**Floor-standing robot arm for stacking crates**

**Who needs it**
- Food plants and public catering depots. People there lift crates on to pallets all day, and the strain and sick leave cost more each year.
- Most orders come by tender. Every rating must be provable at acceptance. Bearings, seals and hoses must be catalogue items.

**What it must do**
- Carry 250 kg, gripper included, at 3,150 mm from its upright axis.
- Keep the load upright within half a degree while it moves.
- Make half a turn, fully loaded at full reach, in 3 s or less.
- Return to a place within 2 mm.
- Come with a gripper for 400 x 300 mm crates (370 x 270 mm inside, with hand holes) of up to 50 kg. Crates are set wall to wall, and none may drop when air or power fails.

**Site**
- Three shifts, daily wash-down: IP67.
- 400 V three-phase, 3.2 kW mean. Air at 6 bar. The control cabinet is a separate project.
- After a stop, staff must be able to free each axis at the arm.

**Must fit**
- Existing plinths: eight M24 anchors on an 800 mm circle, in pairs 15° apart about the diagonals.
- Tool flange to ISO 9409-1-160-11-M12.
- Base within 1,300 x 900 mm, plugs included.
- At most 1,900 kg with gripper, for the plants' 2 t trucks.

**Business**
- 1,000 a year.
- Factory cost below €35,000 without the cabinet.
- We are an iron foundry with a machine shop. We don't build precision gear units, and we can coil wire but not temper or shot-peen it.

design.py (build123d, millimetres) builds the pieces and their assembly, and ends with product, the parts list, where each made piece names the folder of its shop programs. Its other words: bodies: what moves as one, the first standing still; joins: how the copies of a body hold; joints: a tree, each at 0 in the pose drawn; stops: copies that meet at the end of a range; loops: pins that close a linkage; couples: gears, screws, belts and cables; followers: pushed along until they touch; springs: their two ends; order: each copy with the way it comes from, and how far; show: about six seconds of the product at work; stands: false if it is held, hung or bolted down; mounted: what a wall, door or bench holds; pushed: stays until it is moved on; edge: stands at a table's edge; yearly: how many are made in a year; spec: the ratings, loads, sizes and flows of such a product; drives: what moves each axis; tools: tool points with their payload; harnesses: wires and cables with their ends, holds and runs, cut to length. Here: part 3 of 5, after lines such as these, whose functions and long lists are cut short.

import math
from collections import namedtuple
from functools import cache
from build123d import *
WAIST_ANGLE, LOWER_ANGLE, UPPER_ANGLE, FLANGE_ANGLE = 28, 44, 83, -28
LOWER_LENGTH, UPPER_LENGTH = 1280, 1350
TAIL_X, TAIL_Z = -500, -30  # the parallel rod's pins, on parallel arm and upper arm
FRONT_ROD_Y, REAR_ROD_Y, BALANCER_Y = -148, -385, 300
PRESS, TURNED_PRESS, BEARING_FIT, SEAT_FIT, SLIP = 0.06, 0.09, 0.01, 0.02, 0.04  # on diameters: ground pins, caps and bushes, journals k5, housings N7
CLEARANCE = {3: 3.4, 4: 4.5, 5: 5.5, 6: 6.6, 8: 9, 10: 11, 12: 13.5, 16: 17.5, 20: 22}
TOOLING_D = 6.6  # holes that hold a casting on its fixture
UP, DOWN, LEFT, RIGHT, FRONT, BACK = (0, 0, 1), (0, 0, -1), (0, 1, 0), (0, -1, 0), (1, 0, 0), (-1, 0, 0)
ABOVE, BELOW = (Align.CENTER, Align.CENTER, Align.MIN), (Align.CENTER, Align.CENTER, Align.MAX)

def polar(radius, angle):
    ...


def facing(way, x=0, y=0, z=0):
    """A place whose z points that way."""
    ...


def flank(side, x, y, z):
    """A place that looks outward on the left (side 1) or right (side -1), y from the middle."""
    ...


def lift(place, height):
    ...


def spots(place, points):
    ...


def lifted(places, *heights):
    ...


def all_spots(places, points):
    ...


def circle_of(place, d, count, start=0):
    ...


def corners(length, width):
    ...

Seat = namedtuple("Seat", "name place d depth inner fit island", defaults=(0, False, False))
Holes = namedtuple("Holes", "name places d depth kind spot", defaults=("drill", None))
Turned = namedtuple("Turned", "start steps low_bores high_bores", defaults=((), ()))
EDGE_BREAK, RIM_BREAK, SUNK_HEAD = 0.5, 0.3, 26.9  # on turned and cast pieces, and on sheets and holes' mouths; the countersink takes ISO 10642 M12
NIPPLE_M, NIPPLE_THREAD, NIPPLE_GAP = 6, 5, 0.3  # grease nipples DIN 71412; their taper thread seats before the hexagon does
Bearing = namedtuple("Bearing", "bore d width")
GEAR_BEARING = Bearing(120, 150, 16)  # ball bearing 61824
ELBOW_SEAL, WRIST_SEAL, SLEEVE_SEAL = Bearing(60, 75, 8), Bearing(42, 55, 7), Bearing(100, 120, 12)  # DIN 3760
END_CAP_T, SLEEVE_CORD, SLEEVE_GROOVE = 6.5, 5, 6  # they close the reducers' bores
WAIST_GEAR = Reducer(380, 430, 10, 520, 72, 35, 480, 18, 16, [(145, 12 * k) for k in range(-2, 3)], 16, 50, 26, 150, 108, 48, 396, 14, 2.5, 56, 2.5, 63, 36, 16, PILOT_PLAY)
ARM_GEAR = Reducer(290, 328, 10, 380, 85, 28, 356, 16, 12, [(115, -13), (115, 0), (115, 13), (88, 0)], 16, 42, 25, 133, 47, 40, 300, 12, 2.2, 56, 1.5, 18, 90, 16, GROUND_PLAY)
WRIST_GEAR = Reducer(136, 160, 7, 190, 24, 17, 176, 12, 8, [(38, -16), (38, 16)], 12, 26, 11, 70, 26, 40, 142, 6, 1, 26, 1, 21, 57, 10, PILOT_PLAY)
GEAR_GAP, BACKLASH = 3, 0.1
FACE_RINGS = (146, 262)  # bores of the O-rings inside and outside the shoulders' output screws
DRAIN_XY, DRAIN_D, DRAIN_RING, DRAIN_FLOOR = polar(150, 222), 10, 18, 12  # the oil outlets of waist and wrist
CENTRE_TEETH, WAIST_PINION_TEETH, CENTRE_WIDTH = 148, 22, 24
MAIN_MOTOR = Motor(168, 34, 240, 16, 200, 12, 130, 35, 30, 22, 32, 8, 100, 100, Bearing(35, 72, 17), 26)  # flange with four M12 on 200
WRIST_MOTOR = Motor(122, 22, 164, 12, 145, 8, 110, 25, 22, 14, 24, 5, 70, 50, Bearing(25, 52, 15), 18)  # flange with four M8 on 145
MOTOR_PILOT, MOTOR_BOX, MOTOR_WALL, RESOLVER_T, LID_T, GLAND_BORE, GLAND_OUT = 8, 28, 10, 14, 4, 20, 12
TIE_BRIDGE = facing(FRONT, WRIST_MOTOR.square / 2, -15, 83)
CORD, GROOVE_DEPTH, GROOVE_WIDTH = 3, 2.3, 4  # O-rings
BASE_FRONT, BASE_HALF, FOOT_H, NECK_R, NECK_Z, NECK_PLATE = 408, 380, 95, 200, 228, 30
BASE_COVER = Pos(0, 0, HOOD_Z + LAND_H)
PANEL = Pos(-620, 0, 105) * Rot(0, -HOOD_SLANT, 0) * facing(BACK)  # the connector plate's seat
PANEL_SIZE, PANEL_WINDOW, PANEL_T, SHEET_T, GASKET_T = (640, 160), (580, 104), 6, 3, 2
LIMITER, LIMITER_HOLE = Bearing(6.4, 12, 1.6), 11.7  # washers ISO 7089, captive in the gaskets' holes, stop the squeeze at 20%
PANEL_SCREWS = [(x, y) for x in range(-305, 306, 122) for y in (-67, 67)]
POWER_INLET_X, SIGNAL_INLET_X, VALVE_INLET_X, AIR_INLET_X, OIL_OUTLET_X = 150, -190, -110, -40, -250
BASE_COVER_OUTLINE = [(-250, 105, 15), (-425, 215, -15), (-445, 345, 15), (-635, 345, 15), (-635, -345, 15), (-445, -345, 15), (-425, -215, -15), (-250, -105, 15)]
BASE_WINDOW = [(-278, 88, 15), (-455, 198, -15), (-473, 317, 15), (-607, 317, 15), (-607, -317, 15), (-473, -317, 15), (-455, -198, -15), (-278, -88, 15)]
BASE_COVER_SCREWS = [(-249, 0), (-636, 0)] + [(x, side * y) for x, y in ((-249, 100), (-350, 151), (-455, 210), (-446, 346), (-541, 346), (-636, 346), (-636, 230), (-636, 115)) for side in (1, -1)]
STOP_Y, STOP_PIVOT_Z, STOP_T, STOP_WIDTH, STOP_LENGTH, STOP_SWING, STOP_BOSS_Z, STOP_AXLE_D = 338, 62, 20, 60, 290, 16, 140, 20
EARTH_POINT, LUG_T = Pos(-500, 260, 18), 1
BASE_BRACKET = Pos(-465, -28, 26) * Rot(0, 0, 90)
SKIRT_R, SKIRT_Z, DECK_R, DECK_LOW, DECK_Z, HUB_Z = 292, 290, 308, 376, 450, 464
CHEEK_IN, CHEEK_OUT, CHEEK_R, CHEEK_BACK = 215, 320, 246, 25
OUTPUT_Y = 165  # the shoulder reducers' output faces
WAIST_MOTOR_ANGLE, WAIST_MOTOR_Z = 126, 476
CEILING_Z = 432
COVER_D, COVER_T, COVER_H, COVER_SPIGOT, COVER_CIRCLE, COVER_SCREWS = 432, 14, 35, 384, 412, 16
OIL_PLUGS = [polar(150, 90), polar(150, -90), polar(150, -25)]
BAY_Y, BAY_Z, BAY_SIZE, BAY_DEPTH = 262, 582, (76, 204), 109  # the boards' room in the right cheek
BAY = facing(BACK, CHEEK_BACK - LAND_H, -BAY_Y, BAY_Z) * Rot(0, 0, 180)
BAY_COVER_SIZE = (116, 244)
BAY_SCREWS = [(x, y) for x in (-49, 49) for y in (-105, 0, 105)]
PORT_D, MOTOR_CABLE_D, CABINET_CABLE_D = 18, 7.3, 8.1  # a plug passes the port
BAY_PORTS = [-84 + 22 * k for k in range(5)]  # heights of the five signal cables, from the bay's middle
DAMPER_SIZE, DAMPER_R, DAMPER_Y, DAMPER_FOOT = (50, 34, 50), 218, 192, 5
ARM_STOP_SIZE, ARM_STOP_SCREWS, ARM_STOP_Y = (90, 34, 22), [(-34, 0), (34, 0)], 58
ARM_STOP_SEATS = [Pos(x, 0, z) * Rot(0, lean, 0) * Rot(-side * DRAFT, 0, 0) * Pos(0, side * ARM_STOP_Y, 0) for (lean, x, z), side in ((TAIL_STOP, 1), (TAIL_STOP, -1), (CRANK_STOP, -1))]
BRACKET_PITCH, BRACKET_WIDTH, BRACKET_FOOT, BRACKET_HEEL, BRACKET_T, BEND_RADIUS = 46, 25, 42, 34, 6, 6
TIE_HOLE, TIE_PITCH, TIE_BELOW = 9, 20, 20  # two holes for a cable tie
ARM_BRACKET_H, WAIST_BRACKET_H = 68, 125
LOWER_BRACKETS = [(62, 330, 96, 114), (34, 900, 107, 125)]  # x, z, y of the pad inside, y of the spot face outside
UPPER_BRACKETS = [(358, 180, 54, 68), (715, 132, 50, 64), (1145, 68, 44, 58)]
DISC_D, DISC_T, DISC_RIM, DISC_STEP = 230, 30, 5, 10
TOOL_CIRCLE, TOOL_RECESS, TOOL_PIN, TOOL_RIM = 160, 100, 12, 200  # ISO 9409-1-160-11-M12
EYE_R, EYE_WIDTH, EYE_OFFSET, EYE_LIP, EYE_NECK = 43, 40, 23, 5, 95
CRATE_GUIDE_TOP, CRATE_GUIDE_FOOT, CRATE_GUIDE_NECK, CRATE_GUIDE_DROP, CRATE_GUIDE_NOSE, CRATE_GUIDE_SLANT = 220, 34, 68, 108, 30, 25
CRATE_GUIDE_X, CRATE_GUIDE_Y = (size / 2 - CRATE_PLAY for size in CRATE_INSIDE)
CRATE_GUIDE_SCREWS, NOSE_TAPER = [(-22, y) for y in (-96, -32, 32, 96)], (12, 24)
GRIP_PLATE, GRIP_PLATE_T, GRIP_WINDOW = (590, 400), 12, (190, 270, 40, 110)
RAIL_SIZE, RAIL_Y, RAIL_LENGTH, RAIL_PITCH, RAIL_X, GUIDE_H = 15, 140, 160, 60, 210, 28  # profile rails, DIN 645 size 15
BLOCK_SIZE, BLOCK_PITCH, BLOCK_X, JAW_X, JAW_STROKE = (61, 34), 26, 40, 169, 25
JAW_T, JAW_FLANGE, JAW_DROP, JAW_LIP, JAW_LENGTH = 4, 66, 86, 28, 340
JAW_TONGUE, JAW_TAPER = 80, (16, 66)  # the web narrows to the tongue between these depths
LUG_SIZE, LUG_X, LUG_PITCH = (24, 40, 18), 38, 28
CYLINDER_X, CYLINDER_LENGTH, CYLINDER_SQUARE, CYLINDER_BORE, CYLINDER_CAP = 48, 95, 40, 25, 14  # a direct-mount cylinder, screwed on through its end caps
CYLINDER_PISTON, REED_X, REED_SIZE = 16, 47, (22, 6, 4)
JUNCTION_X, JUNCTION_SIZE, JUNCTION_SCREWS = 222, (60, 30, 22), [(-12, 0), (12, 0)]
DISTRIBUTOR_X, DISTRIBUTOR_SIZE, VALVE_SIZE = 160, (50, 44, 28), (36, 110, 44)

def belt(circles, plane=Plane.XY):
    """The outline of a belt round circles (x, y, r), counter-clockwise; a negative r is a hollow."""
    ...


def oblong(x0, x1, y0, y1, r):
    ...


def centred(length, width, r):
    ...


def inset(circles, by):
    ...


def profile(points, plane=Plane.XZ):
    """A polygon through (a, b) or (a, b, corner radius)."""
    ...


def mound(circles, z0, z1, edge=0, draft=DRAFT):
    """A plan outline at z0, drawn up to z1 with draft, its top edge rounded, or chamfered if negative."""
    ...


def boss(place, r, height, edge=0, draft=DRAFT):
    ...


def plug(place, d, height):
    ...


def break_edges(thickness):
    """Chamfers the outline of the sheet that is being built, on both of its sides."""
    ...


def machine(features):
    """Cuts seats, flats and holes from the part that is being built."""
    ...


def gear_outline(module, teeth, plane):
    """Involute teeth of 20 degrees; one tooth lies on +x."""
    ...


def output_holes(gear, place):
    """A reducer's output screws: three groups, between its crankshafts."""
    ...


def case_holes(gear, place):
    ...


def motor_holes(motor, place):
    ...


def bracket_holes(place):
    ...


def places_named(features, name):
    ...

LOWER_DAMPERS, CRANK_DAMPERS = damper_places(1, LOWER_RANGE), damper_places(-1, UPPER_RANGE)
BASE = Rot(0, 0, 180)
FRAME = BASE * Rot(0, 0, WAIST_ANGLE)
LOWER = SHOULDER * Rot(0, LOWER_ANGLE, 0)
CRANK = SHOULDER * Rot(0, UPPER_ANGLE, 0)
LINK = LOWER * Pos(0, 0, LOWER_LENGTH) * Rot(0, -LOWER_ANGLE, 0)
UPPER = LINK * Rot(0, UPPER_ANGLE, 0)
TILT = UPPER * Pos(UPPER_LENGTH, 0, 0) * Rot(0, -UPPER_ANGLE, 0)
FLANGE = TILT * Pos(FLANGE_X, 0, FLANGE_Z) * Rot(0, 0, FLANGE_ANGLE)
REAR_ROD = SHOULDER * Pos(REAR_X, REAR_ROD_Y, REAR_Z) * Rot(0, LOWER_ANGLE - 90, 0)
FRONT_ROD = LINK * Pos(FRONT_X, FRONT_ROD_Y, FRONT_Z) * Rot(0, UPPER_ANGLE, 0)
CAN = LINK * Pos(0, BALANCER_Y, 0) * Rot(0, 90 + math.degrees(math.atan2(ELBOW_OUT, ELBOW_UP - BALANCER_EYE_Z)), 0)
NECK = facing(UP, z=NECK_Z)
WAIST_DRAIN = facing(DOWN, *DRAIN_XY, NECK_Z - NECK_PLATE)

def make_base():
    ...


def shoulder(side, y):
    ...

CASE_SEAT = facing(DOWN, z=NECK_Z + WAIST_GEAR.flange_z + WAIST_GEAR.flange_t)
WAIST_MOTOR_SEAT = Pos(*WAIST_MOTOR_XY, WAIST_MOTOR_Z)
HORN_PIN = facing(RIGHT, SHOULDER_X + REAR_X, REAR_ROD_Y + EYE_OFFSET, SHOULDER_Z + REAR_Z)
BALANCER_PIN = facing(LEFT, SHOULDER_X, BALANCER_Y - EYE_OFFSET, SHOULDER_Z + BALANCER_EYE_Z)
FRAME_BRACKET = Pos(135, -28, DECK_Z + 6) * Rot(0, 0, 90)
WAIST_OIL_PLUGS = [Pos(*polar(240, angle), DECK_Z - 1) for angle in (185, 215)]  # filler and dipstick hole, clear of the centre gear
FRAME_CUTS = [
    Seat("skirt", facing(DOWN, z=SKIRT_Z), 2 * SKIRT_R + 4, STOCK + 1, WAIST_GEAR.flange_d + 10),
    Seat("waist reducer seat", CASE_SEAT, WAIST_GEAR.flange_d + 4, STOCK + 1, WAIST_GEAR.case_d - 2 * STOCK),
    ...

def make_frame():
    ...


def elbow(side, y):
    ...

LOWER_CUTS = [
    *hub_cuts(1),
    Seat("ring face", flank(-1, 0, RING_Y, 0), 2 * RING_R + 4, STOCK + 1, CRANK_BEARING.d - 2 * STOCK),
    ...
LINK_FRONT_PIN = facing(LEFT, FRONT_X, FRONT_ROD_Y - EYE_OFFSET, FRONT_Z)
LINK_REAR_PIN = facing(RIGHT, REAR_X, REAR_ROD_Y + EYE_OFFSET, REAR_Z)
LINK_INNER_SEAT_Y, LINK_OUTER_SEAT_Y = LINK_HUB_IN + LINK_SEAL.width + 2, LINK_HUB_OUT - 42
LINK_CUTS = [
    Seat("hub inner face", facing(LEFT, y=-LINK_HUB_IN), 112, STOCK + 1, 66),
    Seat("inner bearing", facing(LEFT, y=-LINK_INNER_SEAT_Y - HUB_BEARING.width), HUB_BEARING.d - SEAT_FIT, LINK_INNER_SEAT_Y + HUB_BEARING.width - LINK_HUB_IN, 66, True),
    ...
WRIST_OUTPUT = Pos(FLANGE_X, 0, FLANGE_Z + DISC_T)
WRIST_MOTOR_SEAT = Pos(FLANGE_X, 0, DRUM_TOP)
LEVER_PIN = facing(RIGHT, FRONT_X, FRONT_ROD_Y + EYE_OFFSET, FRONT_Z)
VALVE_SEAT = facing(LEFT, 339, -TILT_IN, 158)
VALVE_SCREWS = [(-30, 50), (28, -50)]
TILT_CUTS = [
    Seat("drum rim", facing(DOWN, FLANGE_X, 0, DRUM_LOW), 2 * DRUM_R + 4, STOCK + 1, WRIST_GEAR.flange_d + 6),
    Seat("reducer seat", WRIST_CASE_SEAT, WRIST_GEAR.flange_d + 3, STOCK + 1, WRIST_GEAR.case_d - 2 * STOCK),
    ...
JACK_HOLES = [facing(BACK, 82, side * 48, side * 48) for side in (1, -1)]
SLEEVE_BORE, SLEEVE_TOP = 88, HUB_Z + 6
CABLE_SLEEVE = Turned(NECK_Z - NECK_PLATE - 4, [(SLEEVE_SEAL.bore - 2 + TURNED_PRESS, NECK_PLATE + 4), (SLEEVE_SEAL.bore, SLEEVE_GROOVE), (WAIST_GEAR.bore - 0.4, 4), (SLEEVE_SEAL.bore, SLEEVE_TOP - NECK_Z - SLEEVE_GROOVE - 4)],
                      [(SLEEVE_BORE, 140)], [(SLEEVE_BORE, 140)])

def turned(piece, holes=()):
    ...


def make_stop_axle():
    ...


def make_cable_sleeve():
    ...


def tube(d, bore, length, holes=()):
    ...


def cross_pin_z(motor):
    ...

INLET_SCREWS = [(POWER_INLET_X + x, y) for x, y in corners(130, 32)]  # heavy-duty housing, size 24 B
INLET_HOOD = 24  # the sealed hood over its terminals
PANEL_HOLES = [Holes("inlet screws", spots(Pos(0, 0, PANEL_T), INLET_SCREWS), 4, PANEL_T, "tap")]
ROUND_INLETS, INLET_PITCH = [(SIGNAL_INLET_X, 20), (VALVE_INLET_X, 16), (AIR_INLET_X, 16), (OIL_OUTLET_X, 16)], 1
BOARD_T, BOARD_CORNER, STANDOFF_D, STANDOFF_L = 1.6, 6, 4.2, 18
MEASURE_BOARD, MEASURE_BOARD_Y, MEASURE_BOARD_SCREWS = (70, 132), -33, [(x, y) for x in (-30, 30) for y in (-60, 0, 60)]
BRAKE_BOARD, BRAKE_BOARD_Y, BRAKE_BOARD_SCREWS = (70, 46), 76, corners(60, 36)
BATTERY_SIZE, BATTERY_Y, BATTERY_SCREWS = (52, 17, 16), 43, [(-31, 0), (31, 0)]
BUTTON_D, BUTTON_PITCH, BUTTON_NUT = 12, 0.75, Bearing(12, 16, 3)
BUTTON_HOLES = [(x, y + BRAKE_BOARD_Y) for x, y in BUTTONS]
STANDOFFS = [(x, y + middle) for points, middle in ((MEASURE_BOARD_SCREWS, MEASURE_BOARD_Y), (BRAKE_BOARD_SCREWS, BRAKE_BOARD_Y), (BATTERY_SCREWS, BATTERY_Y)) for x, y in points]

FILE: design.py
VALVE_BODY_SCREWS, VALVE_GRIP = [(10, -30), (10, 30)], 39.5
VALVE_PLATE_HOLES = [Holes("valve screws", spots(Pos(0, 0, BRACKET_T), VALVE_BODY_SCREWS), 4, BRACKET_T, "tap")]


def sheet(outline, thickness, holes=(), windows=(), features=()):
    """A flat piece; holes are (points, diameter)."""
    with BuildPart() as p:
        extrude(belt(outline), thickness, dir=UP)
        for window in windows:
            extrude(belt(window), thickness, dir=UP, mode=Mode.SUBTRACT)
        for points, d in holes:
            with Locations(*points):
                Hole(d / 2)
        machine(features)
    return p.part


def make_base_cover():
    return sheet(BASE_COVER_OUTLINE, SHEET_T, [(BASE_COVER_SCREWS, CLEARANCE[6])])


def make_base_cover_gasket():
    return sheet(BASE_COVER_OUTLINE, GASKET_T, [(BASE_COVER_SCREWS, LIMITER_HOLE)], [BASE_WINDOW])


def make_connector_plate():
    inlets = [([(x, 0)], d) for x, d in ROUND_INLETS]
    return sheet(centred(*PANEL_SIZE, 12), PANEL_T, [(PANEL_SCREWS, CLEARANCE[6]), *inlets], [oblong(POWER_INLET_X - 56, POWER_INLET_X + 56, -18, 18, 3)], PANEL_HOLES)


def make_connector_gasket():
    return sheet(centred(*PANEL_SIZE, 12), GASKET_T, [(PANEL_SCREWS, LIMITER_HOLE)], [centred(*PANEL_WINDOW, 15)])


def make_bay_cover():
    return sheet(centred(*BAY_COVER_SIZE, 8), SHEET_T, [(BAY_SCREWS, CLEARANCE[6]), (STANDOFFS, STANDOFF_D), (BUTTON_HOLES, BUTTON_D + 0.3)])


def make_bay_gasket():
    return sheet(centred(*BAY_COVER_SIZE, 8), GASKET_T, [(BAY_SCREWS, LIMITER_HOLE)], [centred(*BAY_SIZE, 10)])


def motor_outline(motor):
    a, b = motor.square / 2 - 6, motor.square / 2 - motor.corner - 2
    return [(x, y, 6) for x, y in ((a, b), (b, a), (-b, a), (-a, b), (-a, -b), (-b, -a), (b, -a), (a, -b))]


def lid_screws(motor):
    return corners(round(0.56 * motor.square), round(0.83 * motor.square))


def make_main_motor_lid():
    return sheet(motor_outline(MAIN_MOTOR), LID_T, [(lid_screws(MAIN_MOTOR), CLEARANCE[5])])


def make_wrist_motor_lid():
    return sheet(motor_outline(WRIST_MOTOR), LID_T, [(lid_screws(WRIST_MOTOR), CLEARANCE[5])])


def make_valve_plate():
    return sheet(centred(80, 130, 5), BRACKET_T, [(VALVE_SCREWS, CLEARANCE[6])], features=VALVE_PLATE_HOLES)


def bracket(height, hole_d):
    """An angle: the foot is screwed to a casting, the harness is tied to the tongue."""
    t, x = BRACKET_T, BRACKET_FOOT
    with BuildPart() as p:
        extrude(profile([(-BRACKET_HEEL, 0), (x + t, 0, BEND_RADIUS + t), (x + t, height), (x, height), (x, t, BEND_RADIUS), (-BRACKET_HEEL, t)]), BRACKET_WIDTH / 2, both=True)
        with GridLocations(BRACKET_PITCH, 0, 2, 1):
            Hole(hole_d / 2)
        with Locations(*[facing(FRONT, x + t, 0, height - TIE_BELOW + side * TIE_PITCH / 2) for side in (1, -1)]):
            Hole(TIE_HOLE / 2, t)
    return p.part


def make_waist_bracket():
    return bracket(WAIST_BRACKET_H, CLEARANCE[6])


def make_lower_arm_bracket():
    return bracket(WAIST_BRACKET_H, 6)


def make_upper_arm_bracket():
    return bracket(ARM_BRACKET_H, 6)


def make_stop_pin():
    half = STOP_WIDTH / 2
    outline = [(0, 0, half), (half + 100, STOP_LENGTH - 70, -100), (half + 3, STOP_LENGTH - 8, 8), (-half - 3, STOP_LENGTH - 8, 8), (-half - 100, STOP_LENGTH - 70, -100)]
    return sheet(outline, STOP_T, [([(0, 0)], STOP_AXLE_D + 0.8)])


# ================================================================ gripper
GRIP_SIDES = [Rot(0, 0, 0), Rot(0, 0, 180)]
RAIL_SCREWS = [(k * RAIL_PITCH, 0) for k in (-1, 0, 1)]
CYLINDER_SCREWS = [(CYLINDER_CAP / 2, -13), (CYLINDER_LENGTH - CYLINDER_CAP / 2, 13)]
DISTRIBUTOR_SCREWS = [(-17, 0), (17, 0)]
RAILS = [side * facing(DOWN, RAIL_X, y, -GRIP_PLATE_T) for side in GRIP_SIDES for y in (RAIL_Y, -RAIL_Y)]
BLOCKS = [rail * Pos(JAW_X + BLOCK_X - RAIL_X, 0, 0) for rail in RAILS]
CYLINDERS = [side * facing(DOWN, CYLINDER_X, 0, -GRIP_PLATE_T) for side in GRIP_SIDES]
JAWS = [side * Pos(JAW_X, 0, -GRIP_PLATE_T - GUIDE_H) for side in GRIP_SIDES]
DISTRIBUTOR = Pos(DISTRIBUTOR_X, 0, 0) * Rot(0, 0, 90)
JUNCTION = Pos(JUNCTION_X, 0, 0) * Rot(0, 0, 90)
CRATE_GUIDES = [side * Rot(0, 0, 90) * Pos(CRATE_GUIDE_Y, 0, -GRIP_PLATE_T) for side in GRIP_SIDES]
CYLINDER_ROD_LENGTH = JAW_X + LUG_X - LUG_SIZE[0] / 2 - CYLINDER_X - CYLINDER_CAP - JAW_STROKE
JAW_BLOCK_SCREWS = [(BLOCK_X + x, rail_y + y) for rail_y in (RAIL_Y, -RAIL_Y) for x, y in corners(BLOCK_PITCH, BLOCK_PITCH)]
JAW_LUG_SCREWS = [(LUG_X, LUG_PITCH / 2), (LUG_X, -LUG_PITCH / 2)]
TUBE_TIES, LEAD_TIES = [(125, 75), (0, 165)], [(168, 45), (90, 178)]
PLATE_TOP = Pos(0, 0, GRIP_PLATE_T)
GRIP_PLATE_CUTS = [
    Seat("centring bore", Pos(), TOOL_RECESS - 6 + SLIP, GRIP_PLATE_T, TOOL_RECESS - 8, True),
    Holes("dowel hole", [PLATE_TOP * Pos(TOOL_CIRCLE / 2, 0, 0)], TOOL_PIN + 0.1, GRIP_PLATE_T, "through"),
    Holes("threads", [PLATE_TOP * Pos(s.position.X, s.position.Y, 0) for places, points in ((RAILS, RAIL_SCREWS), (CYLINDERS, CYLINDER_SCREWS), ([DISTRIBUTOR], DISTRIBUTOR_SCREWS), ([JUNCTION], JUNCTION_SCREWS))
                      for place in places for s in spots(place, points)], 4, GRIP_PLATE_T, "tap"),
    Holes("guide threads", all_spots(lifted(CRATE_GUIDES, 2 * GRIP_PLATE_T), CRATE_GUIDE_SCREWS), 6, GRIP_PLATE_T, "tap"),
]
ROD_Z = GUIDE_H - CYLINDER_SQUARE / 2
LUG_HOLES = [Holes("rod thread", [facing(BACK, -LUG_SIZE[0] / 2, 0, ROD_Z)], 8, LUG_SIZE[0], "tap"), Holes("jaw screws", spots(facing(DOWN), [(0, y) for _, y in JAW_LUG_SCREWS]), 5, LUG_SIZE[2], "tap")]


def make_gripper_plate():
    x0, x1, y0, y1 = GRIP_WINDOW
    windows = [oblong(*sorted((i * x0, i * x1)), *sorted((j * y0, j * y1)), 20) for i, j in corners(2, 2)]
    ties = sorted({(i * x, j * y + side * TIE_PITCH / 2) for x, y in TUBE_TIES + LEAD_TIES for i, j in corners(2, 2) for side in (1, -1)})
    return sheet(centred(*GRIP_PLATE, 20), GRIP_PLATE_T, [([polar(TOOL_CIRCLE / 2, 30 + 60 * k) for k in range(6)], CLEARANCE[12]), (ties, TIE_HOLE)], windows, GRIP_PLATE_CUTS)


def make_gripper_jaw():
    t, r = JAW_T, BEND_RADIUS
    with BuildPart() as p:
        extrude(profile([(JAW_FLANGE, 0), (0, 0, r + t), (0, -JAW_DROP, r + t), (JAW_LIP, -JAW_DROP), (JAW_LIP, t - JAW_DROP), (t, t - JAW_DROP, r), (t, -t, r), (JAW_FLANGE, -t)]), JAW_LENGTH / 2, both=True)
        edge = [(JAW_LENGTH / 2, -JAW_TAPER[0]), (JAW_TONGUE / 2, -JAW_TAPER[1]), (JAW_TONGUE / 2, -JAW_DROP), (JAW_LENGTH / 2, -JAW_DROP)]
        for side in (1, -1):
            extrude(profile([(side * y, z) for y, z in edge], Plane.YZ), JAW_LIP, both=True, mode=Mode.SUBTRACT)
        for points, size in ((JAW_BLOCK_SCREWS, 4), (JAW_LUG_SCREWS, 5)):
            with Locations(*points):
                Hole(CLEARANCE[size] / 2)
        break_edges(t)
    return p.part


def make_crate_guide():
    """Its face and its two edges stand just inside the crate's walls; the nose leads it in both ways."""
    t, r, low = JAW_T, BEND_RADIUS, -CRATE_GUIDE_DROP
    nose = Plane((0, 0, low), x_dir=LEFT, z_dir=FRONT).rotated((0, CRATE_GUIDE_SLANT, 0))
    tip = [nose.from_local_coords((0, -CRATE_GUIDE_NOSE, depth)) for depth in (0, -t)]
    with BuildPart() as p:
        extrude(profile([(-CRATE_GUIDE_FOOT, 0), (0, 0, r + t), (0, low, r + t), *[(v.X, v.Z) for v in tip], (-t, low + t * math.tan(math.radians(CRATE_GUIDE_SLANT / 2)), r),
                         (-t, -t, r), (-CRATE_GUIDE_FOOT, -t)]), CRATE_GUIDE_X, both=True)
        for side in (1, -1):
            with Locations((0, side * (CRATE_GUIDE_TOP / 2 + 50), 0)):
                Box(100, 100, CRATE_GUIDE_NECK, align=BELOW, mode=Mode.SUBTRACT)
            corner = [(CRATE_GUIDE_X, NOSE_TAPER[1] - CRATE_GUIDE_NOSE), (CRATE_GUIDE_X, -CRATE_GUIDE_NOSE), (CRATE_GUIDE_X - NOSE_TAPER[0], -CRATE_GUIDE_NOSE)]
            extrude(profile([(side * y, z) for y, z in corner], nose), 2 * t, both=True, mode=Mode.SUBTRACT)
        with Locations(*CRATE_GUIDE_SCREWS):
            Hole(CLEARANCE[6] / 2, t)
        break_edges(t)
    return p.part


def make_jaw_lug():
    with BuildPart() as p:
        Box(*LUG_SIZE, align=ABOVE)
        machine(LUG_HOLES)
    return p.part


def make_measurement_board():
    return sheet(centred(*MEASURE_BOARD, BOARD_CORNER), BOARD_T, [(MEASURE_BOARD_SCREWS, 3.2)])


def make_brake_release_board():
    return sheet(centred(*BRAKE_BOARD, BOARD_CORNER), BOARD_T, [(BRAKE_BOARD_SCREWS, 3.2)])


# ================================================================ bought: reducers
def ring(points):
    with BuildPart() as p:
        revolve(profile(points), Axis.Z)
    return p.part


def band(bore, d, z0, z1):
    return ring([(bore / 2, z0), (d / 2, z0), (d / 2, z1), (bore / 2, z1)])


def crank_radius(gear):
    return gear.module * (gear.sun + gear.planet) / 2


def crank_places(gear):
    return circle_of(Pos(), 2 * crank_radius(gear), 3)


def disc_z(gear, k):
    return gear.plate + 0.5 + k * (gear.disc_t + 0.5)


def main_bearing_t(gear):
    return round(0.36 * gear.plate)


def pillars(gear):
    r = crank_radius(gear)
    outline = [(115, -14, 12), (116, 0, 12), (115, 14, 12), (80, 15, 12), (80, -15, 12)] if gear is ARM_GEAR else [(f * r, turn, 0.14 * r) for f, turn in ((1.3, -20), (1.3, 20), (0.85, 14), (0.85, -14))]
    return [[(*polar(radius, 60 + 120 * k + turn), corner) for radius, turn, corner in outline] for k in range(3)]


def face_groove(bore):
    return band(bore - 1, bore - 1 + 2 * GROOVE_WIDTH, 0, GROOVE_DEPTH)


def o_ring_z(gear):
    return gear.flange_z - 8 if gear is ARM_GEAR else gear.flange_z + gear.flange_t + 8


def reducer_case(gear):
    r, seal_r, inner, lip = (gear.case_d - gear.play) / 2, gear.case_d / 2 - 5, gear.pin_circle / 2, gear.plate - main_bearing_t(gear)
    with BuildPart() as p:
        revolve(profile([(seal_r, gear.case_z), (r, gear.case_z), (r, gear.flange_z), (gear.flange_d / 2, gear.flange_z), (gear.flange_d / 2, gear.flange_z + gear.flange_t),
                         (r, gear.flange_z + gear.flange_t), (r, gear.length - 4), (inner, gear.length - 4), (inner, lip - 2), (seal_r, lip - 2)]), Axis.Z)
        add(band(gear.case_d - 2 * GROOVE_DEPTH, gear.case_d + 2, o_ring_z(gear) - GROOVE_WIDTH / 2, o_ring_z(gear) + GROOVE_WIDTH / 2), mode=Mode.SUBTRACT)
        with Locations(*circle_of(Pos(0, 0, gear.plate), gear.pin_circle, gear.pins)):
            Cylinder(gear.pin_d / 2, disc_z(gear, 2) - gear.plate, align=ABOVE)
        with Locations(*case_holes(gear, Pos())):
            Hole(CLEARANCE[gear.case_m] / 2)
    return p.part


def reducer_carrier(gear):
    t = main_bearing_t(gear)
    plate_d = gear.pin_circle - 2 * t - 0.06
    with BuildPart() as p:
        add(band(gear.bore, gear.carrier_d - gear.play, 0, gear.case_z))
        add(band(gear.bore, gear.carrier_d, gear.case_z, gear.plate - t - 0.1))
        add(band(gear.bore, plate_d, 1, gear.plate))
        add(band(gear.bore, plate_d, disc_z(gear, 2), gear.length))
        add(band(plate_d - 4, plate_d + 6, disc_z(gear, 2) + t + 0.1, gear.length))
        for pillar in pillars(gear):
            extrude(belt(pillar, Plane.XY.offset(gear.plate)), disc_z(gear, 2) - gear.plate, dir=UP)
        with Locations(*[lift(place, gear.plate - t) for place in crank_places(gear)]):
            Cylinder(0.3 * gear.cam_d + 0.03, gear.length, align=ABOVE, mode=Mode.SUBTRACT)
        with Locations(*output_holes(gear, Pos())):
            Cylinder(*((CLEARANCE[gear.out_m] / 2, gear.length) if gear is ARM_GEAR else (gear.out_m / 2, 2 * gear.out_m - 1)), align=ABOVE, mode=Mode.SUBTRACT)
        if gear is ARM_GEAR:
            add([face_groove(bore) for bore in FACE_RINGS], mode=Mode.SUBTRACT)
        if gear is WRIST_GEAR:
            add(band(16, gear.bore + 2, 0, DRAIN_FLOOR))
        if gear is WAIST_GEAR:
            add([Pos(*DRAIN_XY) * cut for cut in (band(0, DRAIN_D, 0, gear.plate), face_groove(DRAIN_RING))], mode=Mode.SUBTRACT)
            add(band(0, GEAR_BEARING.d + SLIP, gear.length - GEAR_BEARING.width, gear.length), mode=Mode.SUBTRACT)
            add(band(0, GEAR_BEARING.d - 10, gear.length - GEAR_BEARING.width - 1, gear.length), mode=Mode.SUBTRACT)
    return p.part


def reducer_crankshaft(gear):
    with BuildPart() as p:
        add(band(0, 0.6 * gear.cam_d, gear.plate - main_bearing_t(gear) + 0.2, gear.length + GEAR_GAP))
        for k in (0, 1):
            with Locations(((1 - 2 * k) * gear.throw, 0, disc_z(gear, k))):
                Cylinder(gear.cam_d / 2, gear.disc_t, align=ABOVE)
        extrude(gear_outline(gear.module, gear.planet, Plane.XY.offset(gear.length + GEAR_GAP)), gear.gear_t)
    return p.part


def reducer_disc(gear, k):
    """A cycloidal disc with one lobe fewer than the case has pins."""
    throw, n, r, points = (1 - 2 * k) * gear.throw, gear.pins, gear.pin_circle / 2, []
    for step in range(8 * (n - 1)):
        t = 360 * step / (8 * (n - 1))
        pin, normal = (Vector(polar(r, t)) - Vector(polar(f * throw, n * t)) for f in (1, n))
        points.append(pin - normal.normalized() * (gear.pin_d / 2 + 0.15))
    with BuildPart() as p:
        with BuildSketch():
            with BuildLine():
                for step in range(0, len(points), 2):
                    ThreePointArc(points[step - 2], points[step - 1], points[step])
            make_face()
            Circle(gear.bore / 2 + gear.throw, mode=Mode.SUBTRACT)
            with Locations(*crank_places(gear)):
                Circle(gear.cam_d / 2 + 0.04, mode=Mode.SUBTRACT)
        extrude(amount=gear.disc_t)
        for pillar in pillars(gear):
            extrude(belt(inset(pillar, -gear.throw - 1)), gear.disc_t, dir=UP, mode=Mode.SUBTRACT)
    return p.part

def reducer_bearing(gear):
    return band(gear.pin_circle - 2 * main_bearing_t(gear), gear.pin_circle, 0, main_bearing_t(gear))


def reducer_seal(gear):
    return lip_seal(Bearing(gear.carrier_d, gear.case_d - 10, gear.case_z))


def centre_gear():
    gear, top = WAIST_GEAR, CEILING_Z - NECK_Z
    with BuildPart() as p:
        add(band(0, GEAR_BEARING.bore, gear.length - GEAR_BEARING.width, top + GEAR_BEARING.width))
        add(band(0, GEAR_BEARING.bore + 10, gear.length, top))
        extrude(gear_outline(gear.module, gear.sun, Plane.XY.offset(gear.length + GEAR_GAP)), gear.gear_t)
        extrude(gear_outline(gear.module, CENTRE_TEETH, Plane.XY.offset(top - 7 - CENTRE_WIDTH)), CENTRE_WIDTH)
        Hole(SLEEVE_SEAL.bore / 2 + 2)
    return p.part


# ================================================================ bought: servo motors
def motor_levels(motor):
    """Where the stator, the rear bearing, the brake, the resolver and the terminal box begin."""
    box = motor.length - MOTOR_BOX
    resolver = box - RESOLVER_T - 3
    brake = resolver - motor.brake_t - 1
    return motor.bearing.width + 3, brake - motor.bearing.width, brake, resolver, box


def motor_housing(motor):
    stator, shield, brake, resolver, box = motor_levels(motor)
    room, half = motor.square - 2 * MOTOR_WALL, motor.square / 2
    with BuildPart() as p:
        extrude(belt(motor_outline(motor)), motor.length, dir=UP)
        with Locations(*motor_holes(motor, Pos())):
            Hole(motor.screw + 1.5)
        extrude(belt(centred(motor.square + 4, motor.square + 4, 12)), motor.flange_t, dir=UP)
        add(band(0, motor.pilot_d - SEAT_FIT, -MOTOR_PILOT, 0))
        add(band(motor.pilot_d - 2 * GROOVE_DEPTH, motor.pilot_d + 2, -4.5 - GROOVE_WIDTH / 2, -4.5 + GROOVE_WIDTH / 2), mode=Mode.SUBTRACT)
        gland = facing(RIGHT, 0, -half, box + MOTOR_BOX / 2)
        add(mound(centred(56, 27, 5), -1, 5, 1, 0).moved(gland))
        add(boss(lift(gland, -1), GLAND_BORE / 2 + 2, GLAND_OUT + 1, 1))
        if motor is WRIST_MOTOR:
            with Locations(TIE_BRIDGE):
                Box(10, 20, 6, align=ABOVE)
                Box(10, 10, 3, align=ABOVE, mode=Mode.SUBTRACT)
        for d, z0, z1 in ((motor.shaft_d + 1, -MOTOR_PILOT, 1), (motor.bearing.d, 0, box - 2), (room, stator, shield), (room, brake, resolver), (room, box, motor.length)):
            add(band(0, d, z0, z1), mode=Mode.SUBTRACT)
        add(band(room + 2, room + 7, motor.length - 1.5, motor.length), mode=Mode.SUBTRACT)
        with Locations((0, room / 2 - 14, box)):
            Box(48, 16, MOTOR_BOX - 6, align=ABOVE)
        machine([Holes("gland", [lift(gland, GLAND_OUT)], GLAND_BORE, GLAND_OUT + MOTOR_WALL + 2), Holes("flange", motor_holes(motor, Pos(0, 0, motor.flange_t)), CLEARANCE[motor.screw], motor.flange_t),
                 Holes("lid", spots(Pos(0, 0, motor.length), lid_screws(motor)), 5, 12)])
    return p.part


def motor_stator(motor):
    z0, z1 = motor_levels(motor)[:2]
    inner, outer, a, b = motor.rotor_d / 2 + 0.8, motor.square / 2 - MOTOR_WALL, (z0 + z1 - motor.stack) / 2, (z0 + z1 + motor.stack) / 2
    return ring([(inner, a), (inner + 3, a), (inner + 3, z0 + 2, 3), (outer - 4, z0 + 2, 3), (outer - 4, a), (outer, a), (outer, b), (outer - 4, b), (outer - 4, z1 - 2, 3), (inner + 3, z1 - 2, 3), (inner + 3, b), (inner, b)])


def motor_rotor(motor):
    z0, z1, _, _, box = motor_levels(motor)
    with BuildPart() as p:
        add(band(0, motor.shaft_d, -motor.shaft_out, box - 3))
        add(band(0, motor.shaft_d + 7, motor.bearing.width + 0.1, z1 - 0.1))
        add(band(0, motor.rotor_d, (z0 + z1 - motor.stack) / 2, (z0 + z1 + motor.stack) / 2))
        machine([Holes("pinion seat", [facing(DOWN, z=-motor.shaft_out)], motor.shank_d, motor.shank_l), Holes("cross pin", [facing(FRONT, motor.shaft_d, 0, cross_pin_z(motor))], motor.pin_d, 2 * motor.shaft_d)])
    return p.part


def motor_bearing(motor):
    return band(motor.shaft_d + 0.06, motor.bearing.d, 0, motor.bearing.width)


def motor_brake(motor):
    z = motor_levels(motor)[2]
    return band(motor.shaft_d + 1, motor.square - 2 * MOTOR_WALL - 12, z, z + motor.brake_t)


def motor_resolver(motor):
    z = motor_levels(motor)[3]
    return band(motor.shaft_d + 0.6, motor.bearing.d, z, z + RESOLVER_T)


# ================================================================ bought: standard and catalogue parts
HEAD_D = {3: 5.5, 4: 7, 5: 8.5, 6: 10, 8: 13, 10: 16, 12: 18, 16: 24, 20: 30}
KEY_AF = {3: 2.5, 4: 3, 5: 4, 6: 5, 8: 6, 10: 8, 12: 10, 16: 14, 20: 17}


@cache
def cap_screw(d, length, head_d=None, head_h=None, key=None):
    """ISO 4762, or a screw plug with another head."""
    r, h = (head_d or HEAD_D[d]) / 2, head_h or d
    with BuildPart() as p:
        revolve(profile([(0, -length), (d / 2 - 0.6, -length), (d / 2, 0.6 - length), (d / 2, 0), (r, 0), (r, 0.9 * h), (r - 0.1 * h, h), (0, h)]), Axis.Z)
        with BuildSketch(Plane.XY.offset(h)):
            RegularPolygon((key or KEY_AF[d]) / 2, 6, major_radius=False)
        extrude(amount=-0.55 * d, mode=Mode.SUBTRACT)
    return p.part


def dowel(d, length):
    c = d / 10
    return ring([(0, 0), (d / 2 - c, 0), (d / 2, c), (d / 2, length - c), (d / 2 - c, length), (0, length)])


def raceway(size, play=0):
    """The line between a bearing's rolling row and its outer ring."""
    middle, crown, w = (size.bore + size.d) / 4 - play, (size.d - size.bore) / 8, size.width
    return [(middle, 0), (middle, 0.15 * w), (middle + crown, 0.35 * w), (middle + crown, 0.65 * w), (middle, 0.85 * w), (middle, w)]


def inner_ring(size):
    return ring([(size.bore / 2, 0), *raceway(size, 0.03), (size.bore / 2, size.width)])


def outer_ring(size):
    return ring([(size.d / 2, 0), (size.d / 2, size.width), *raceway(size)[::-1]])


def lip_seal(size):
    a, b, w = size.bore / 2, size.d / 2, size.width
    return ring([(a, 0), (b, 0), (b, w), (b - 1.5, w), (b - 1.5, 2), (a + 1.5, 2), (a + 1.5, w - 1), (a, w - 1)])


def end_cap(gear):
    """Its rubber skin is drawn 0.15 into the bore."""
    r = gear.bore / 2 + 0.15
    return ring([(0, 0), (r, 0), (r, END_CAP_T), (r - 1.4, END_CAP_T), (r - 1.4, 1.4), (0, 1.4)])


def lock_nut(size):
    with BuildPart() as p:
        revolve(profile([(size.bore / 2, 0), (size.d / 2 - 3, 0), (size.d / 2, 2), (size.d / 2, size.width), (size.bore / 2, size.width)]), Axis.Z)
        with PolarLocations(size.d / 2, 4):
            Box(5, 5, 3 * size.width, mode=Mode.SUBTRACT)
    return p.part


def o_ring_bore(pilot_d):
    return round(pilot_d - 2 * GROOVE_DEPTH, 1)


def o_ring(bore, cord=CORD):
    with BuildPart() as p:
        Torus((bore + cord) / 2, cord / 2)
    return p.part


def block(size, holes, edge=2):
    with BuildPart() as p:
        Box(*size, align=ABOVE)
        fillet(p.edges().filter_by(Axis.Z), edge)
        machine(holes)
    return p.part


def bolt_holes(points, size, seat_z):
    return Holes("screws", spots(Pos(0, 0, seat_z), points), CLEARANCE[size], seat_z, "through", (HEAD_D[size] + 1, 50))


def damper():
    return block(DAMPER_SIZE, [bolt_holes([(0, 0)], 8, DAMPER_FOOT)], 5)


def arm_damper():
    return block(ARM_STOP_SIZE, [bolt_holes(ARM_STOP_SCREWS, 6, DAMPER_FOOT)], 5)


def rail():
    with BuildPart() as p:
        add(block((RAIL_LENGTH, RAIL_SIZE, RAIL_SIZE), [bolt_holes(RAIL_SCREWS, 4, 10)], 0.5))
        with Locations((0, RAIL_SIZE / 2, 9), (0, -RAIL_SIZE / 2, 9)):
            Box(RAIL_LENGTH, 4, 4, mode=Mode.SUBTRACT)
    return p.part


def rail_block():
    with BuildPart() as p:
        with Locations((0, 0, GUIDE_H)):
            Box(*BLOCK_SIZE, GUIDE_H - 4, align=BELOW)
        Box(BLOCK_SIZE[0], RAIL_SIZE + 0.1, RAIL_SIZE + 0.05, align=ABOVE, mode=Mode.SUBTRACT)
        with Locations((0, RAIL_SIZE / 2, 9), (0, -RAIL_SIZE / 2, 9)):
            Box(BLOCK_SIZE[0], 3.9, 3.9)
        machine([Holes("threads", spots(Pos(0, 0, GUIDE_H), corners(BLOCK_PITCH, BLOCK_PITCH)), 4, 8)])
    return p.part


def cylinder_body():
    """The long front cap holds the end lock; the reed switch lies on its flank."""
    room = CYLINDER_PISTON + JAW_STROKE
    with BuildPart() as p:
        extrude(belt(oblong(-CYLINDER_SQUARE / 2, CYLINDER_SQUARE / 2, 0, CYLINDER_SQUARE, 3), Plane.YZ), CYLINDER_LENGTH, dir=FRONT)
        add(plug(facing(FRONT, CYLINDER_CAP, 0, CYLINDER_SQUARE / 2), CYLINDER_BORE, room), mode=Mode.SUBTRACT)
        add(plug(Pos(CYLINDER_CAP + room + 12, 0, CYLINDER_SQUARE), 18, 10))
        with Locations(facing(LEFT, REED_X, CYLINDER_SQUARE / 2, 7)):
            Box(*REED_SIZE, align=ABOVE)
        machine([Holes("rod", [facing(FRONT, CYLINDER_LENGTH, 0, CYLINDER_SQUARE / 2)], 10.1, CYLINDER_LENGTH - CYLINDER_CAP - room), bolt_holes(CYLINDER_SCREWS, 4, CYLINDER_SQUARE - 5)])
    return p.part


def cylinder_rod():
    return turned(Turned(0, [(CYLINDER_BORE - 0.1, CYLINDER_PISTON), (10, CYLINDER_ROD_LENGTH - CYLINDER_PISTON), (8, 16)]))


def valve():
    with BuildPart() as p:
        add(block(VALVE_SIZE, [bolt_holes(VALVE_BODY_SCREWS, 4, VALVE_GRIP)], 4))
        with Locations((-6, -22, VALVE_SIZE[2])):
            Box(20, 34, 24, align=ABOVE)
    return p.part


def power_inlet():
    with BuildPart() as p:
        add(block((140, 43, 4), [bolt_holes(corners(130, 32), 4, 4)], 4))
        with Locations((0, 0, -14)):
            Box(108, 32, 42, align=ABOVE)
        with Locations((0, 0, -14)):
            Box(110, 34, INLET_HOOD - 14, align=BELOW)
        with Locations((0, 0, 14)):
            Box(102, 26, 20, align=ABOVE, mode=Mode.SUBTRACT)
    return p.part


def round_inlet(thread):
    return turned(Turned(-12, [(thread, 12), (thread + 7, 5), (thread + 2, 16)], (), [(thread - 4, 12)]))


def battery():
    with BuildPart() as p:
        add(block((70, BATTERY_SIZE[1], BOARD_T), [Holes("screws", spots(Pos(0, 0, BOARD_T), BATTERY_SCREWS), CLEARANCE[3], BOARD_T)], 3))
        add(mound(centred(*BATTERY_SIZE[:2], 6), 0, BATTERY_SIZE[2], 5, 0))
    return p.part


def grommet(cable_d):
    """Two ribs seal in the port, and fold into the room round the shank."""
    bore, shank, rib = cable_d / 2 - 0.05, PORT_D / 2 - 0.6, PORT_D / 2 + 0.9
    ribs = [point for z in (-9, -4) for point in ((shank, z - 1.5), (rib, z - 0.4), (rib, z + 0.4), (shank, z + 1))]
    return ring([(bore, -12), (shank, -12), *ribs, (shank, 0), (10.2, 0), (10.2, 3), (bore, 3)])


def gland_insert(bundle_d):
    """It has a hole for each lead, and is drawn with one bore round their bundle"""
    return band(bundle_d, GLAND_BORE + 0.8, -GLAND_OUT, 0)


def button():
    r = BUTTON_D / 2
    return ring([(0, -STANDOFF_L), (r - 0.5, -STANDOFF_L), (r - 0.5, -9), (r, -9), (r, 0), (8.75, 0), (8.75, 3, 1), (6, 3), (6, 7, 3), (0, 7)])


def nipple():
    with BuildPart() as p:
        revolve(profile([(0, -NIPPLE_THREAD), (NIPPLE_M / 2, -NIPPLE_THREAD), (NIPPLE_M / 2, 3), (2, 5.5), (3.25, 7.5), (2.2, 10), (0, 10)]), Axis.Z)
        with BuildSketch():
            RegularPolygon(4.5, 6, major_radius=False)
        extrude(amount=3)
    return p.part


def hose_fitting():
    """Drawn with the hose's end in it"""
    return turned(Turned(-12, [(16, 12), (22, 6), (17, 14)], [(8, 30), (3, 32)]))


def end_bell():
    r = (SLEEVE_BORE + TURNED_PRESS) / 2
    return ring([(r, -25), (r, 0), (r + 13, 0), (r + 13, 9, 3), (r - 3, 9, 12), (r - 3, -25, 2)])


def socket(size, depth):
    with BuildPart() as p:
        with BuildSketch():
            RegularPolygon(size / 2, 6, major_radius=False)
        extrude(amount=-depth)
    return p.part


def sunk_screw(d, length):
    return ring([(0, -length), (0.4 * d, -length), (d / 2, 0.1 * d - length), (d / 2, (d - SUNK_HEAD) / 2), (SUNK_HEAD / 2, 0), (0, 0)]) - socket(8, 4.3)


def set_screw(d, length):
    return ring([(0, -length), (d / 2 - 0.6, -length), (d / 2, 0.6 - length), (d / 2, 0), (0, 0)]) - socket(d / 2, 0.3 * d)


# ================================================================ places
SIDES = (1, -1)
SQUEEZED = LIMITER.width
STOP_PIN = BASE * Pos(0, STOP_Y, STOP_PIVOT_Z) * Rot(0, -STOP_SWING, 0)
# Reducers by their carriers and by their cases, and their motors: waist, lower arm, parallel arm, wrist.
GEARS, MOTORS = [WAIST_GEAR, ARM_GEAR, ARM_GEAR, WRIST_GEAR], [MAIN_MOTOR] * 3 + [WRIST_MOTOR]
CARRIERS = [BASE * NECK, LOWER * flank(1, 0, OUTPUT_Y, 0), CRANK * flank(-1, 0, OUTPUT_Y, 0), lift(FLANGE, DISC_T)]
CASES = [FRAME * NECK, FRAME * shoulder(1, OUTPUT_Y), FRAME * shoulder(-1, OUTPUT_Y), TILT * WRIST_OUTPUT]
COVERS = [FRAME * shoulder(1, CHEEK_OUT), FRAME * shoulder(-1, CHEEK_OUT)]
STATORS = [FRAME * WAIST_MOTOR_SEAT * Rot(0, 0, 180), lift(COVERS[0], COVER_H) * Rot(0, 0, 180), lift(COVERS[1], COVER_H), TILT * WRIST_MOTOR_SEAT * Rot(0, 0, 180)]
CRANK_TURNS = [gear.pins * case_turn for gear, case_turn in zip(GEARS, (WAIST_ANGLE, -LOWER_ANGLE, UPPER_ANGLE, -FLANGE_ANGLE))]
SUN_TURNS = [((gear.planet % 2 == 0) * 180 - turn * gear.planet) / gear.sun for gear, turn in zip(GEARS, CRANK_TURNS)]
CRANKSHAFTS = [[carrier * place * Rot(0, 0, turn) for place in crank_places(gear)] for gear, carrier, turn in zip(GEARS, CARRIERS, CRANK_TURNS)]
DISCS = [[carrier * Pos(*polar(gear.throw, turn + 180 * k), disc_z(gear, k)) for k in (0, 1)] for gear, carrier, turn in zip(GEARS, CARRIERS, CRANK_TURNS)]
MESH_ANGLE = WAIST_ANGLE + WAIST_MOTOR_ANGLE - SUN_TURNS[0]
ROTORS = [STATORS[0] * Rot(0, 0, WAIST_MOTOR_ANGLE + (180 + MESH_ANGLE * CENTRE_TEETH) / WAIST_PINION_TEETH),
          *[lift(CARRIERS[k], (STATORS[k].position - CARRIERS[k].position).length) * Rot(0, 0, SUN_TURNS[k]) for k in (1, 2, 3)]]
LIDS = [lift(place, motor.length) for place, motor in zip(STATORS, MOTORS)]
# The six overhung pins: horn, link's rear, link's front, tilt lever, balancer's foot, balancer's top.
PINS = [FRAME * HORN_PIN, LINK * LINK_REAR_PIN, LINK * LINK_FRONT_PIN, TILT * LEVER_PIN, FRAME * BALANCER_PIN, LOWER * elbow(1, BALANCER_Y - EYE_OFFSET)]
EYES = [REAR_ROD * facing(RIGHT), REAR_ROD * facing(RIGHT, LOWER_LENGTH) * Rot(0, 0, 180), FRONT_ROD * facing(LEFT), FRONT_ROD * facing(RIGHT, UPPER_LENGTH) * Rot(0, 0, 180)]
FORKS = [frame * facing(LEFT, TAIL_X, 0, TAIL_Z) for frame in (CRANK, UPPER)]
ELBOWS, WRISTS = [UPPER * flank(side, 0, 0, 0) for side in SIDES], [UPPER * flank(side, UPPER_LENGTH, 0, 0) for side in SIDES]
LINK_BEARINGS = [lift(ELBOWS[1], y) for y in (LINK_INNER_SEAT_Y, LINK_OUTER_SEAT_Y)]
GEAR_BEARINGS = [Pos(0, 0, NECK_Z + WAIST_GEAR.length - GEAR_BEARING.width), Pos(0, 0, CEILING_Z)]
DAMPERS = [LOWER * place for place in LOWER_DAMPERS] + [CRANK * place for place in CRANK_DAMPERS]
WAIST_BRACKETS = [BASE * BASE_BRACKET, FRAME * FRAME_BRACKET]
LOWER_BRACKET_PLACES = [LOWER * facing(RIGHT, x, pad, z) for x, z, pad, _ in LOWER_BRACKETS]
UPPER_BRACKET_PLACES = [UPPER * facing(RIGHT, x, pad, z) * Rot(0, 0, -90) for x, z, pad, _ in UPPER_BRACKETS]
PLATE = BASE * lift(PANEL, SQUEEZED + PANEL_T)
BAY_FACE = FRAME * lift(BAY, SQUEEZED + SHEET_T)
BOARDS = lift(BAY_FACE, -STANDOFF_L) * Rot(0, 180, 0)
VALVE = TILT * lift(VALVE_SEAT, BRACKET_T)
OIL_PLUG_PLACES = [FRAME * place for place in WAIST_OIL_PLUGS] + [place for cover in COVERS for place in spots(lift(cover, 28), OIL_PLUGS)] + [CARRIERS[3] * Rot(180, 0, 0)]
LIMITERS = spots(BASE * BASE_COVER, BASE_COVER_SCREWS) + spots(BASE * PANEL, PANEL_SCREWS) + spots(FRAME * BAY, BAY_SCREWS)
BLANKED = [FRAME * place for f in FRAME_CUTS if f.name.endswith("tooling holes") for place in f.places]
FLIP = Rot(180, 0, 0)
GROMMETS = spots(FRAME * lift(BAY, -BAY_DEPTH), [(0, z) for z in BAY_PORTS])
GLANDS = [place * facing(RIGHT, 0, -motor.square / 2 - GLAND_OUT, motor.length - MOTOR_BOX / 2) for place, motor in zip(STATORS, MOTORS)]
SHOULDER_SCREWS = [s for place in lifted(CARRIERS[1:3], ARM_GEAR.length) for s in output_holes(ARM_GEAR, place)]
HORN_SCREW, BALANCER_SCREW = places_named(FRAME_CUTS, "pin screw")
LINK_FRONT_SCREW, LINK_REAR_SCREW = places_named(LINK_CUTS, "pin screw")
PIN_SCREWS = [FRAME * HORN_SCREW, LINK * LINK_REAR_SCREW, LINK * LINK_FRONT_SCREW, TILT * places_named(TILT_CUTS, "pin screw")[0], FRAME * BALANCER_SCREW]
NIPPLES = [frame * lift(place, NIPPLE_GAP) for frame, cuts in ((LOWER, LOWER_CUTS), (LINK, LINK_CUTS), (TILT, TILT_CUTS)) for place in places_named(cuts, "grease nipples")]
ARM_STOPS = [LOWER * place for place in ARM_STOP_SEATS]
JACK_PLUGS = [CAN * facing(LEFT) * place for place in JACK_HOLES]


def placed(piece, places):
    return [place * piece for place in places]


if __name__ == "__main__":
    assembly = Compound(children=[
        BASE * make_base(),  # Base-1
        BASE * BASE_COVER * make_base_cover_gasket(),  # Base cover gasket-1
        BASE * lift(BASE_COVER, SQUEEZED) * make_base_cover(),  # Base cover-1
        BASE * PANEL * make_connector_gasket(),  # Connector gasket-1
        lift(PLATE, -PANEL_T) * make_connector_plate(),  # Connector plate-1
        PLATE * Pos(POWER_INLET_X, 0, 0) * power_inlet(),  # Power socket-1
        PLATE * Pos(SIGNAL_INLET_X, 0, 0) * round_inlet(20),  # Signal socket-1
        PLATE * Pos(VALVE_INLET_X, 0, 0) * round_inlet(16),  # Valve socket-1
        PLATE * Pos(AIR_INLET_X, 0, 0) * round_inlet(16),  # Air inlet-1
        PLATE * Pos(OIL_OUTLET_X, 0, 0) * round_inlet(16),  # Oil drain coupling-1
        BASE * WAIST_DRAIN * hose_fitting(),  # Drain fitting-1
        CARRIERS[0] * Pos(*DRAIN_XY, GROOVE_DEPTH - CORD / 2) * o_ring(DRAIN_RING),  # Drain O-ring-1
        *placed(end_bell(), [Pos(0, 0, SLEEVE_TOP), facing(DOWN, z=CABLE_SLEEVE.start)]),  # Sleeve end bell
        *placed(cap_screw(4, 10), spots(lift(PLATE, 4), INLET_SCREWS)),  # Socket screw
        *placed(cap_screw(6, 16), spots(BASE * lift(BASE_COVER, SQUEEZED + SHEET_T), BASE_COVER_SCREWS) + spots(PLATE, PANEL_SCREWS) + spots(BAY_FACE, BAY_SCREWS)),  # Cover screw
        *placed(band(LIMITER.bore, LIMITER.d, 0, LIMITER.width), LIMITERS),  # Gasket washer
        BASE * lift(EARTH_POINT, LUG_T) * cap_screw(6, 12),  # Earth screw-1
        BASE * make_cable_sleeve(),  # Cable sleeve-1
        lift(CARRIERS[0], SLEEVE_GROOVE / 2) * o_ring(SLEEVE_SEAL.bore, SLEEVE_CORD),  # Sleeve O-ring-1
        STOP_PIN * facing(RIGHT, y=STOP_T / 2) * make_stop_pin(),  # Stop pin-1
        BASE * facing(RIGHT, 0, BASE_HALF, STOP_PIVOT_Z) * make_stop_axle(),  # Stop axle-1
        *placed(make_waist_bracket(), WAIST_BRACKETS),  # Waist bracket
        *placed(cap_screw(6, 12), [s for place in lifted(WAIST_BRACKETS, BRACKET_T) for s in bracket_holes(place)]),  # Waist bracket screw

        CASES[0] * reducer_case(WAIST_GEAR),  # Waist reducer case-1
        CARRIERS[0] * reducer_carrier(WAIST_GEAR),  # Waist reducer carrier-1
        *placed(reducer_crankshaft(WAIST_GEAR), CRANKSHAFTS[0]),  # Waist crankshaft
        DISCS[0][0] * reducer_disc(WAIST_GEAR, 0),  # Waist cycloid disc A-1
        DISCS[0][1] * reducer_disc(WAIST_GEAR, 1),  # Waist cycloid disc B-1
        *placed(reducer_bearing(WAIST_GEAR), lifted(CASES[:1], WAIST_GEAR.plate - main_bearing_t(WAIST_GEAR), disc_z(WAIST_GEAR, 2))),  # Waist main bearing
        lift(CASES[0], WAIST_GEAR.case_z) * reducer_seal(WAIST_GEAR),  # Waist output seal-1
        lift(CASES[0], o_ring_z(WAIST_GEAR)) * o_ring(o_ring_bore(WAIST_GEAR.case_d)),  # Waist O-ring-1
        CARRIERS[0] * Rot(0, 0, SUN_TURNS[0]) * centre_gear(),  # Centre gear-1
        *placed(inner_ring(GEAR_BEARING), GEAR_BEARINGS),  # Centre gear bearing inner ring
        *placed(outer_ring(GEAR_BEARING), GEAR_BEARINGS),  # Centre gear bearing outer ring
        Pos(0, 0, HUB_Z) * FLIP * lip_seal(SLEEVE_SEAL),  # Sleeve seal-1
        *placed(cap_screw(16, 55), output_holes(WAIST_GEAR, lift(CARRIERS[0] * FLIP, NECK_PLATE))),  # Waist output screw
        *placed(cap_screw(16, 60), case_holes(WAIST_GEAR, FRAME * lift(CASE_SEAT, WAIST_GEAR.flange_t))),  # Waist case screw

        FRAME * make_frame(),  # Frame-1
        *placed(band(0, TOOLING_D + PRESS, -8, 0), BLANKED),  # Blanking plug
        FRAME * BAY * make_bay_gasket(),  # Bay gasket-1
        lift(BAY_FACE, -SHEET_T) * make_bay_cover(),  # Bay cover-1
        *placed(tube(STANDOFF_D, 0, STANDOFF_L, [Holes("thread", [Pos(0, 0, STANDOFF_L)], 3, 9.5)]), spots(lift(BOARDS, -STANDOFF_L), STANDOFFS)),  # Standoff
        BOARDS * Pos(0, MEASURE_BOARD_Y, 0) * make_measurement_board(),  # Measurement board-1
        BAY_FACE * Pos(0, BRAKE_BOARD_Y, -STANDOFF_L - BOARD_T) * make_brake_release_board(),  # Brake release board-1
        BOARDS * Pos(0, BATTERY_Y, 0) * battery(),  # Backup battery-1
        *placed(cap_screw(3, 8), spots(lift(BOARDS, BOARD_T), STANDOFFS)),  # Board screw
        *placed(grommet(MOTOR_CABLE_D), GROMMETS[:4]),  # Bay grommet
        GROMMETS[4] * grommet(CABINET_CABLE_D),  # Large bay grommet-1
        *placed(button(), spots(BAY_FACE, BUTTON_HOLES)),  # Brake button
        *placed(band(*BUTTON_NUT[:2], -SHEET_T - BUTTON_NUT.width, -SHEET_T), spots(BAY_FACE, BUTTON_HOLES)),  # Button nut

        *placed(reducer_case(ARM_GEAR), CASES[1:3]),  # Shoulder reducer case
        *placed(reducer_carrier(ARM_GEAR), CARRIERS[1:3]),  # Shoulder reducer carrier
        *placed(reducer_crankshaft(ARM_GEAR), CRANKSHAFTS[1] + CRANKSHAFTS[2]),  # Shoulder crankshaft
        *placed(reducer_disc(ARM_GEAR, 0), [DISCS[1][0], DISCS[2][0]]),  # Shoulder cycloid disc A
        *placed(reducer_disc(ARM_GEAR, 1), [DISCS[1][1], DISCS[2][1]]),  # Shoulder cycloid disc B
        *placed(reducer_bearing(ARM_GEAR), lifted(CASES[1:3], ARM_GEAR.plate - main_bearing_t(ARM_GEAR), disc_z(ARM_GEAR, 2))),  # Shoulder main bearing
        *placed(reducer_seal(ARM_GEAR), lifted(CASES[1:3], ARM_GEAR.case_z)),  # Shoulder output seal
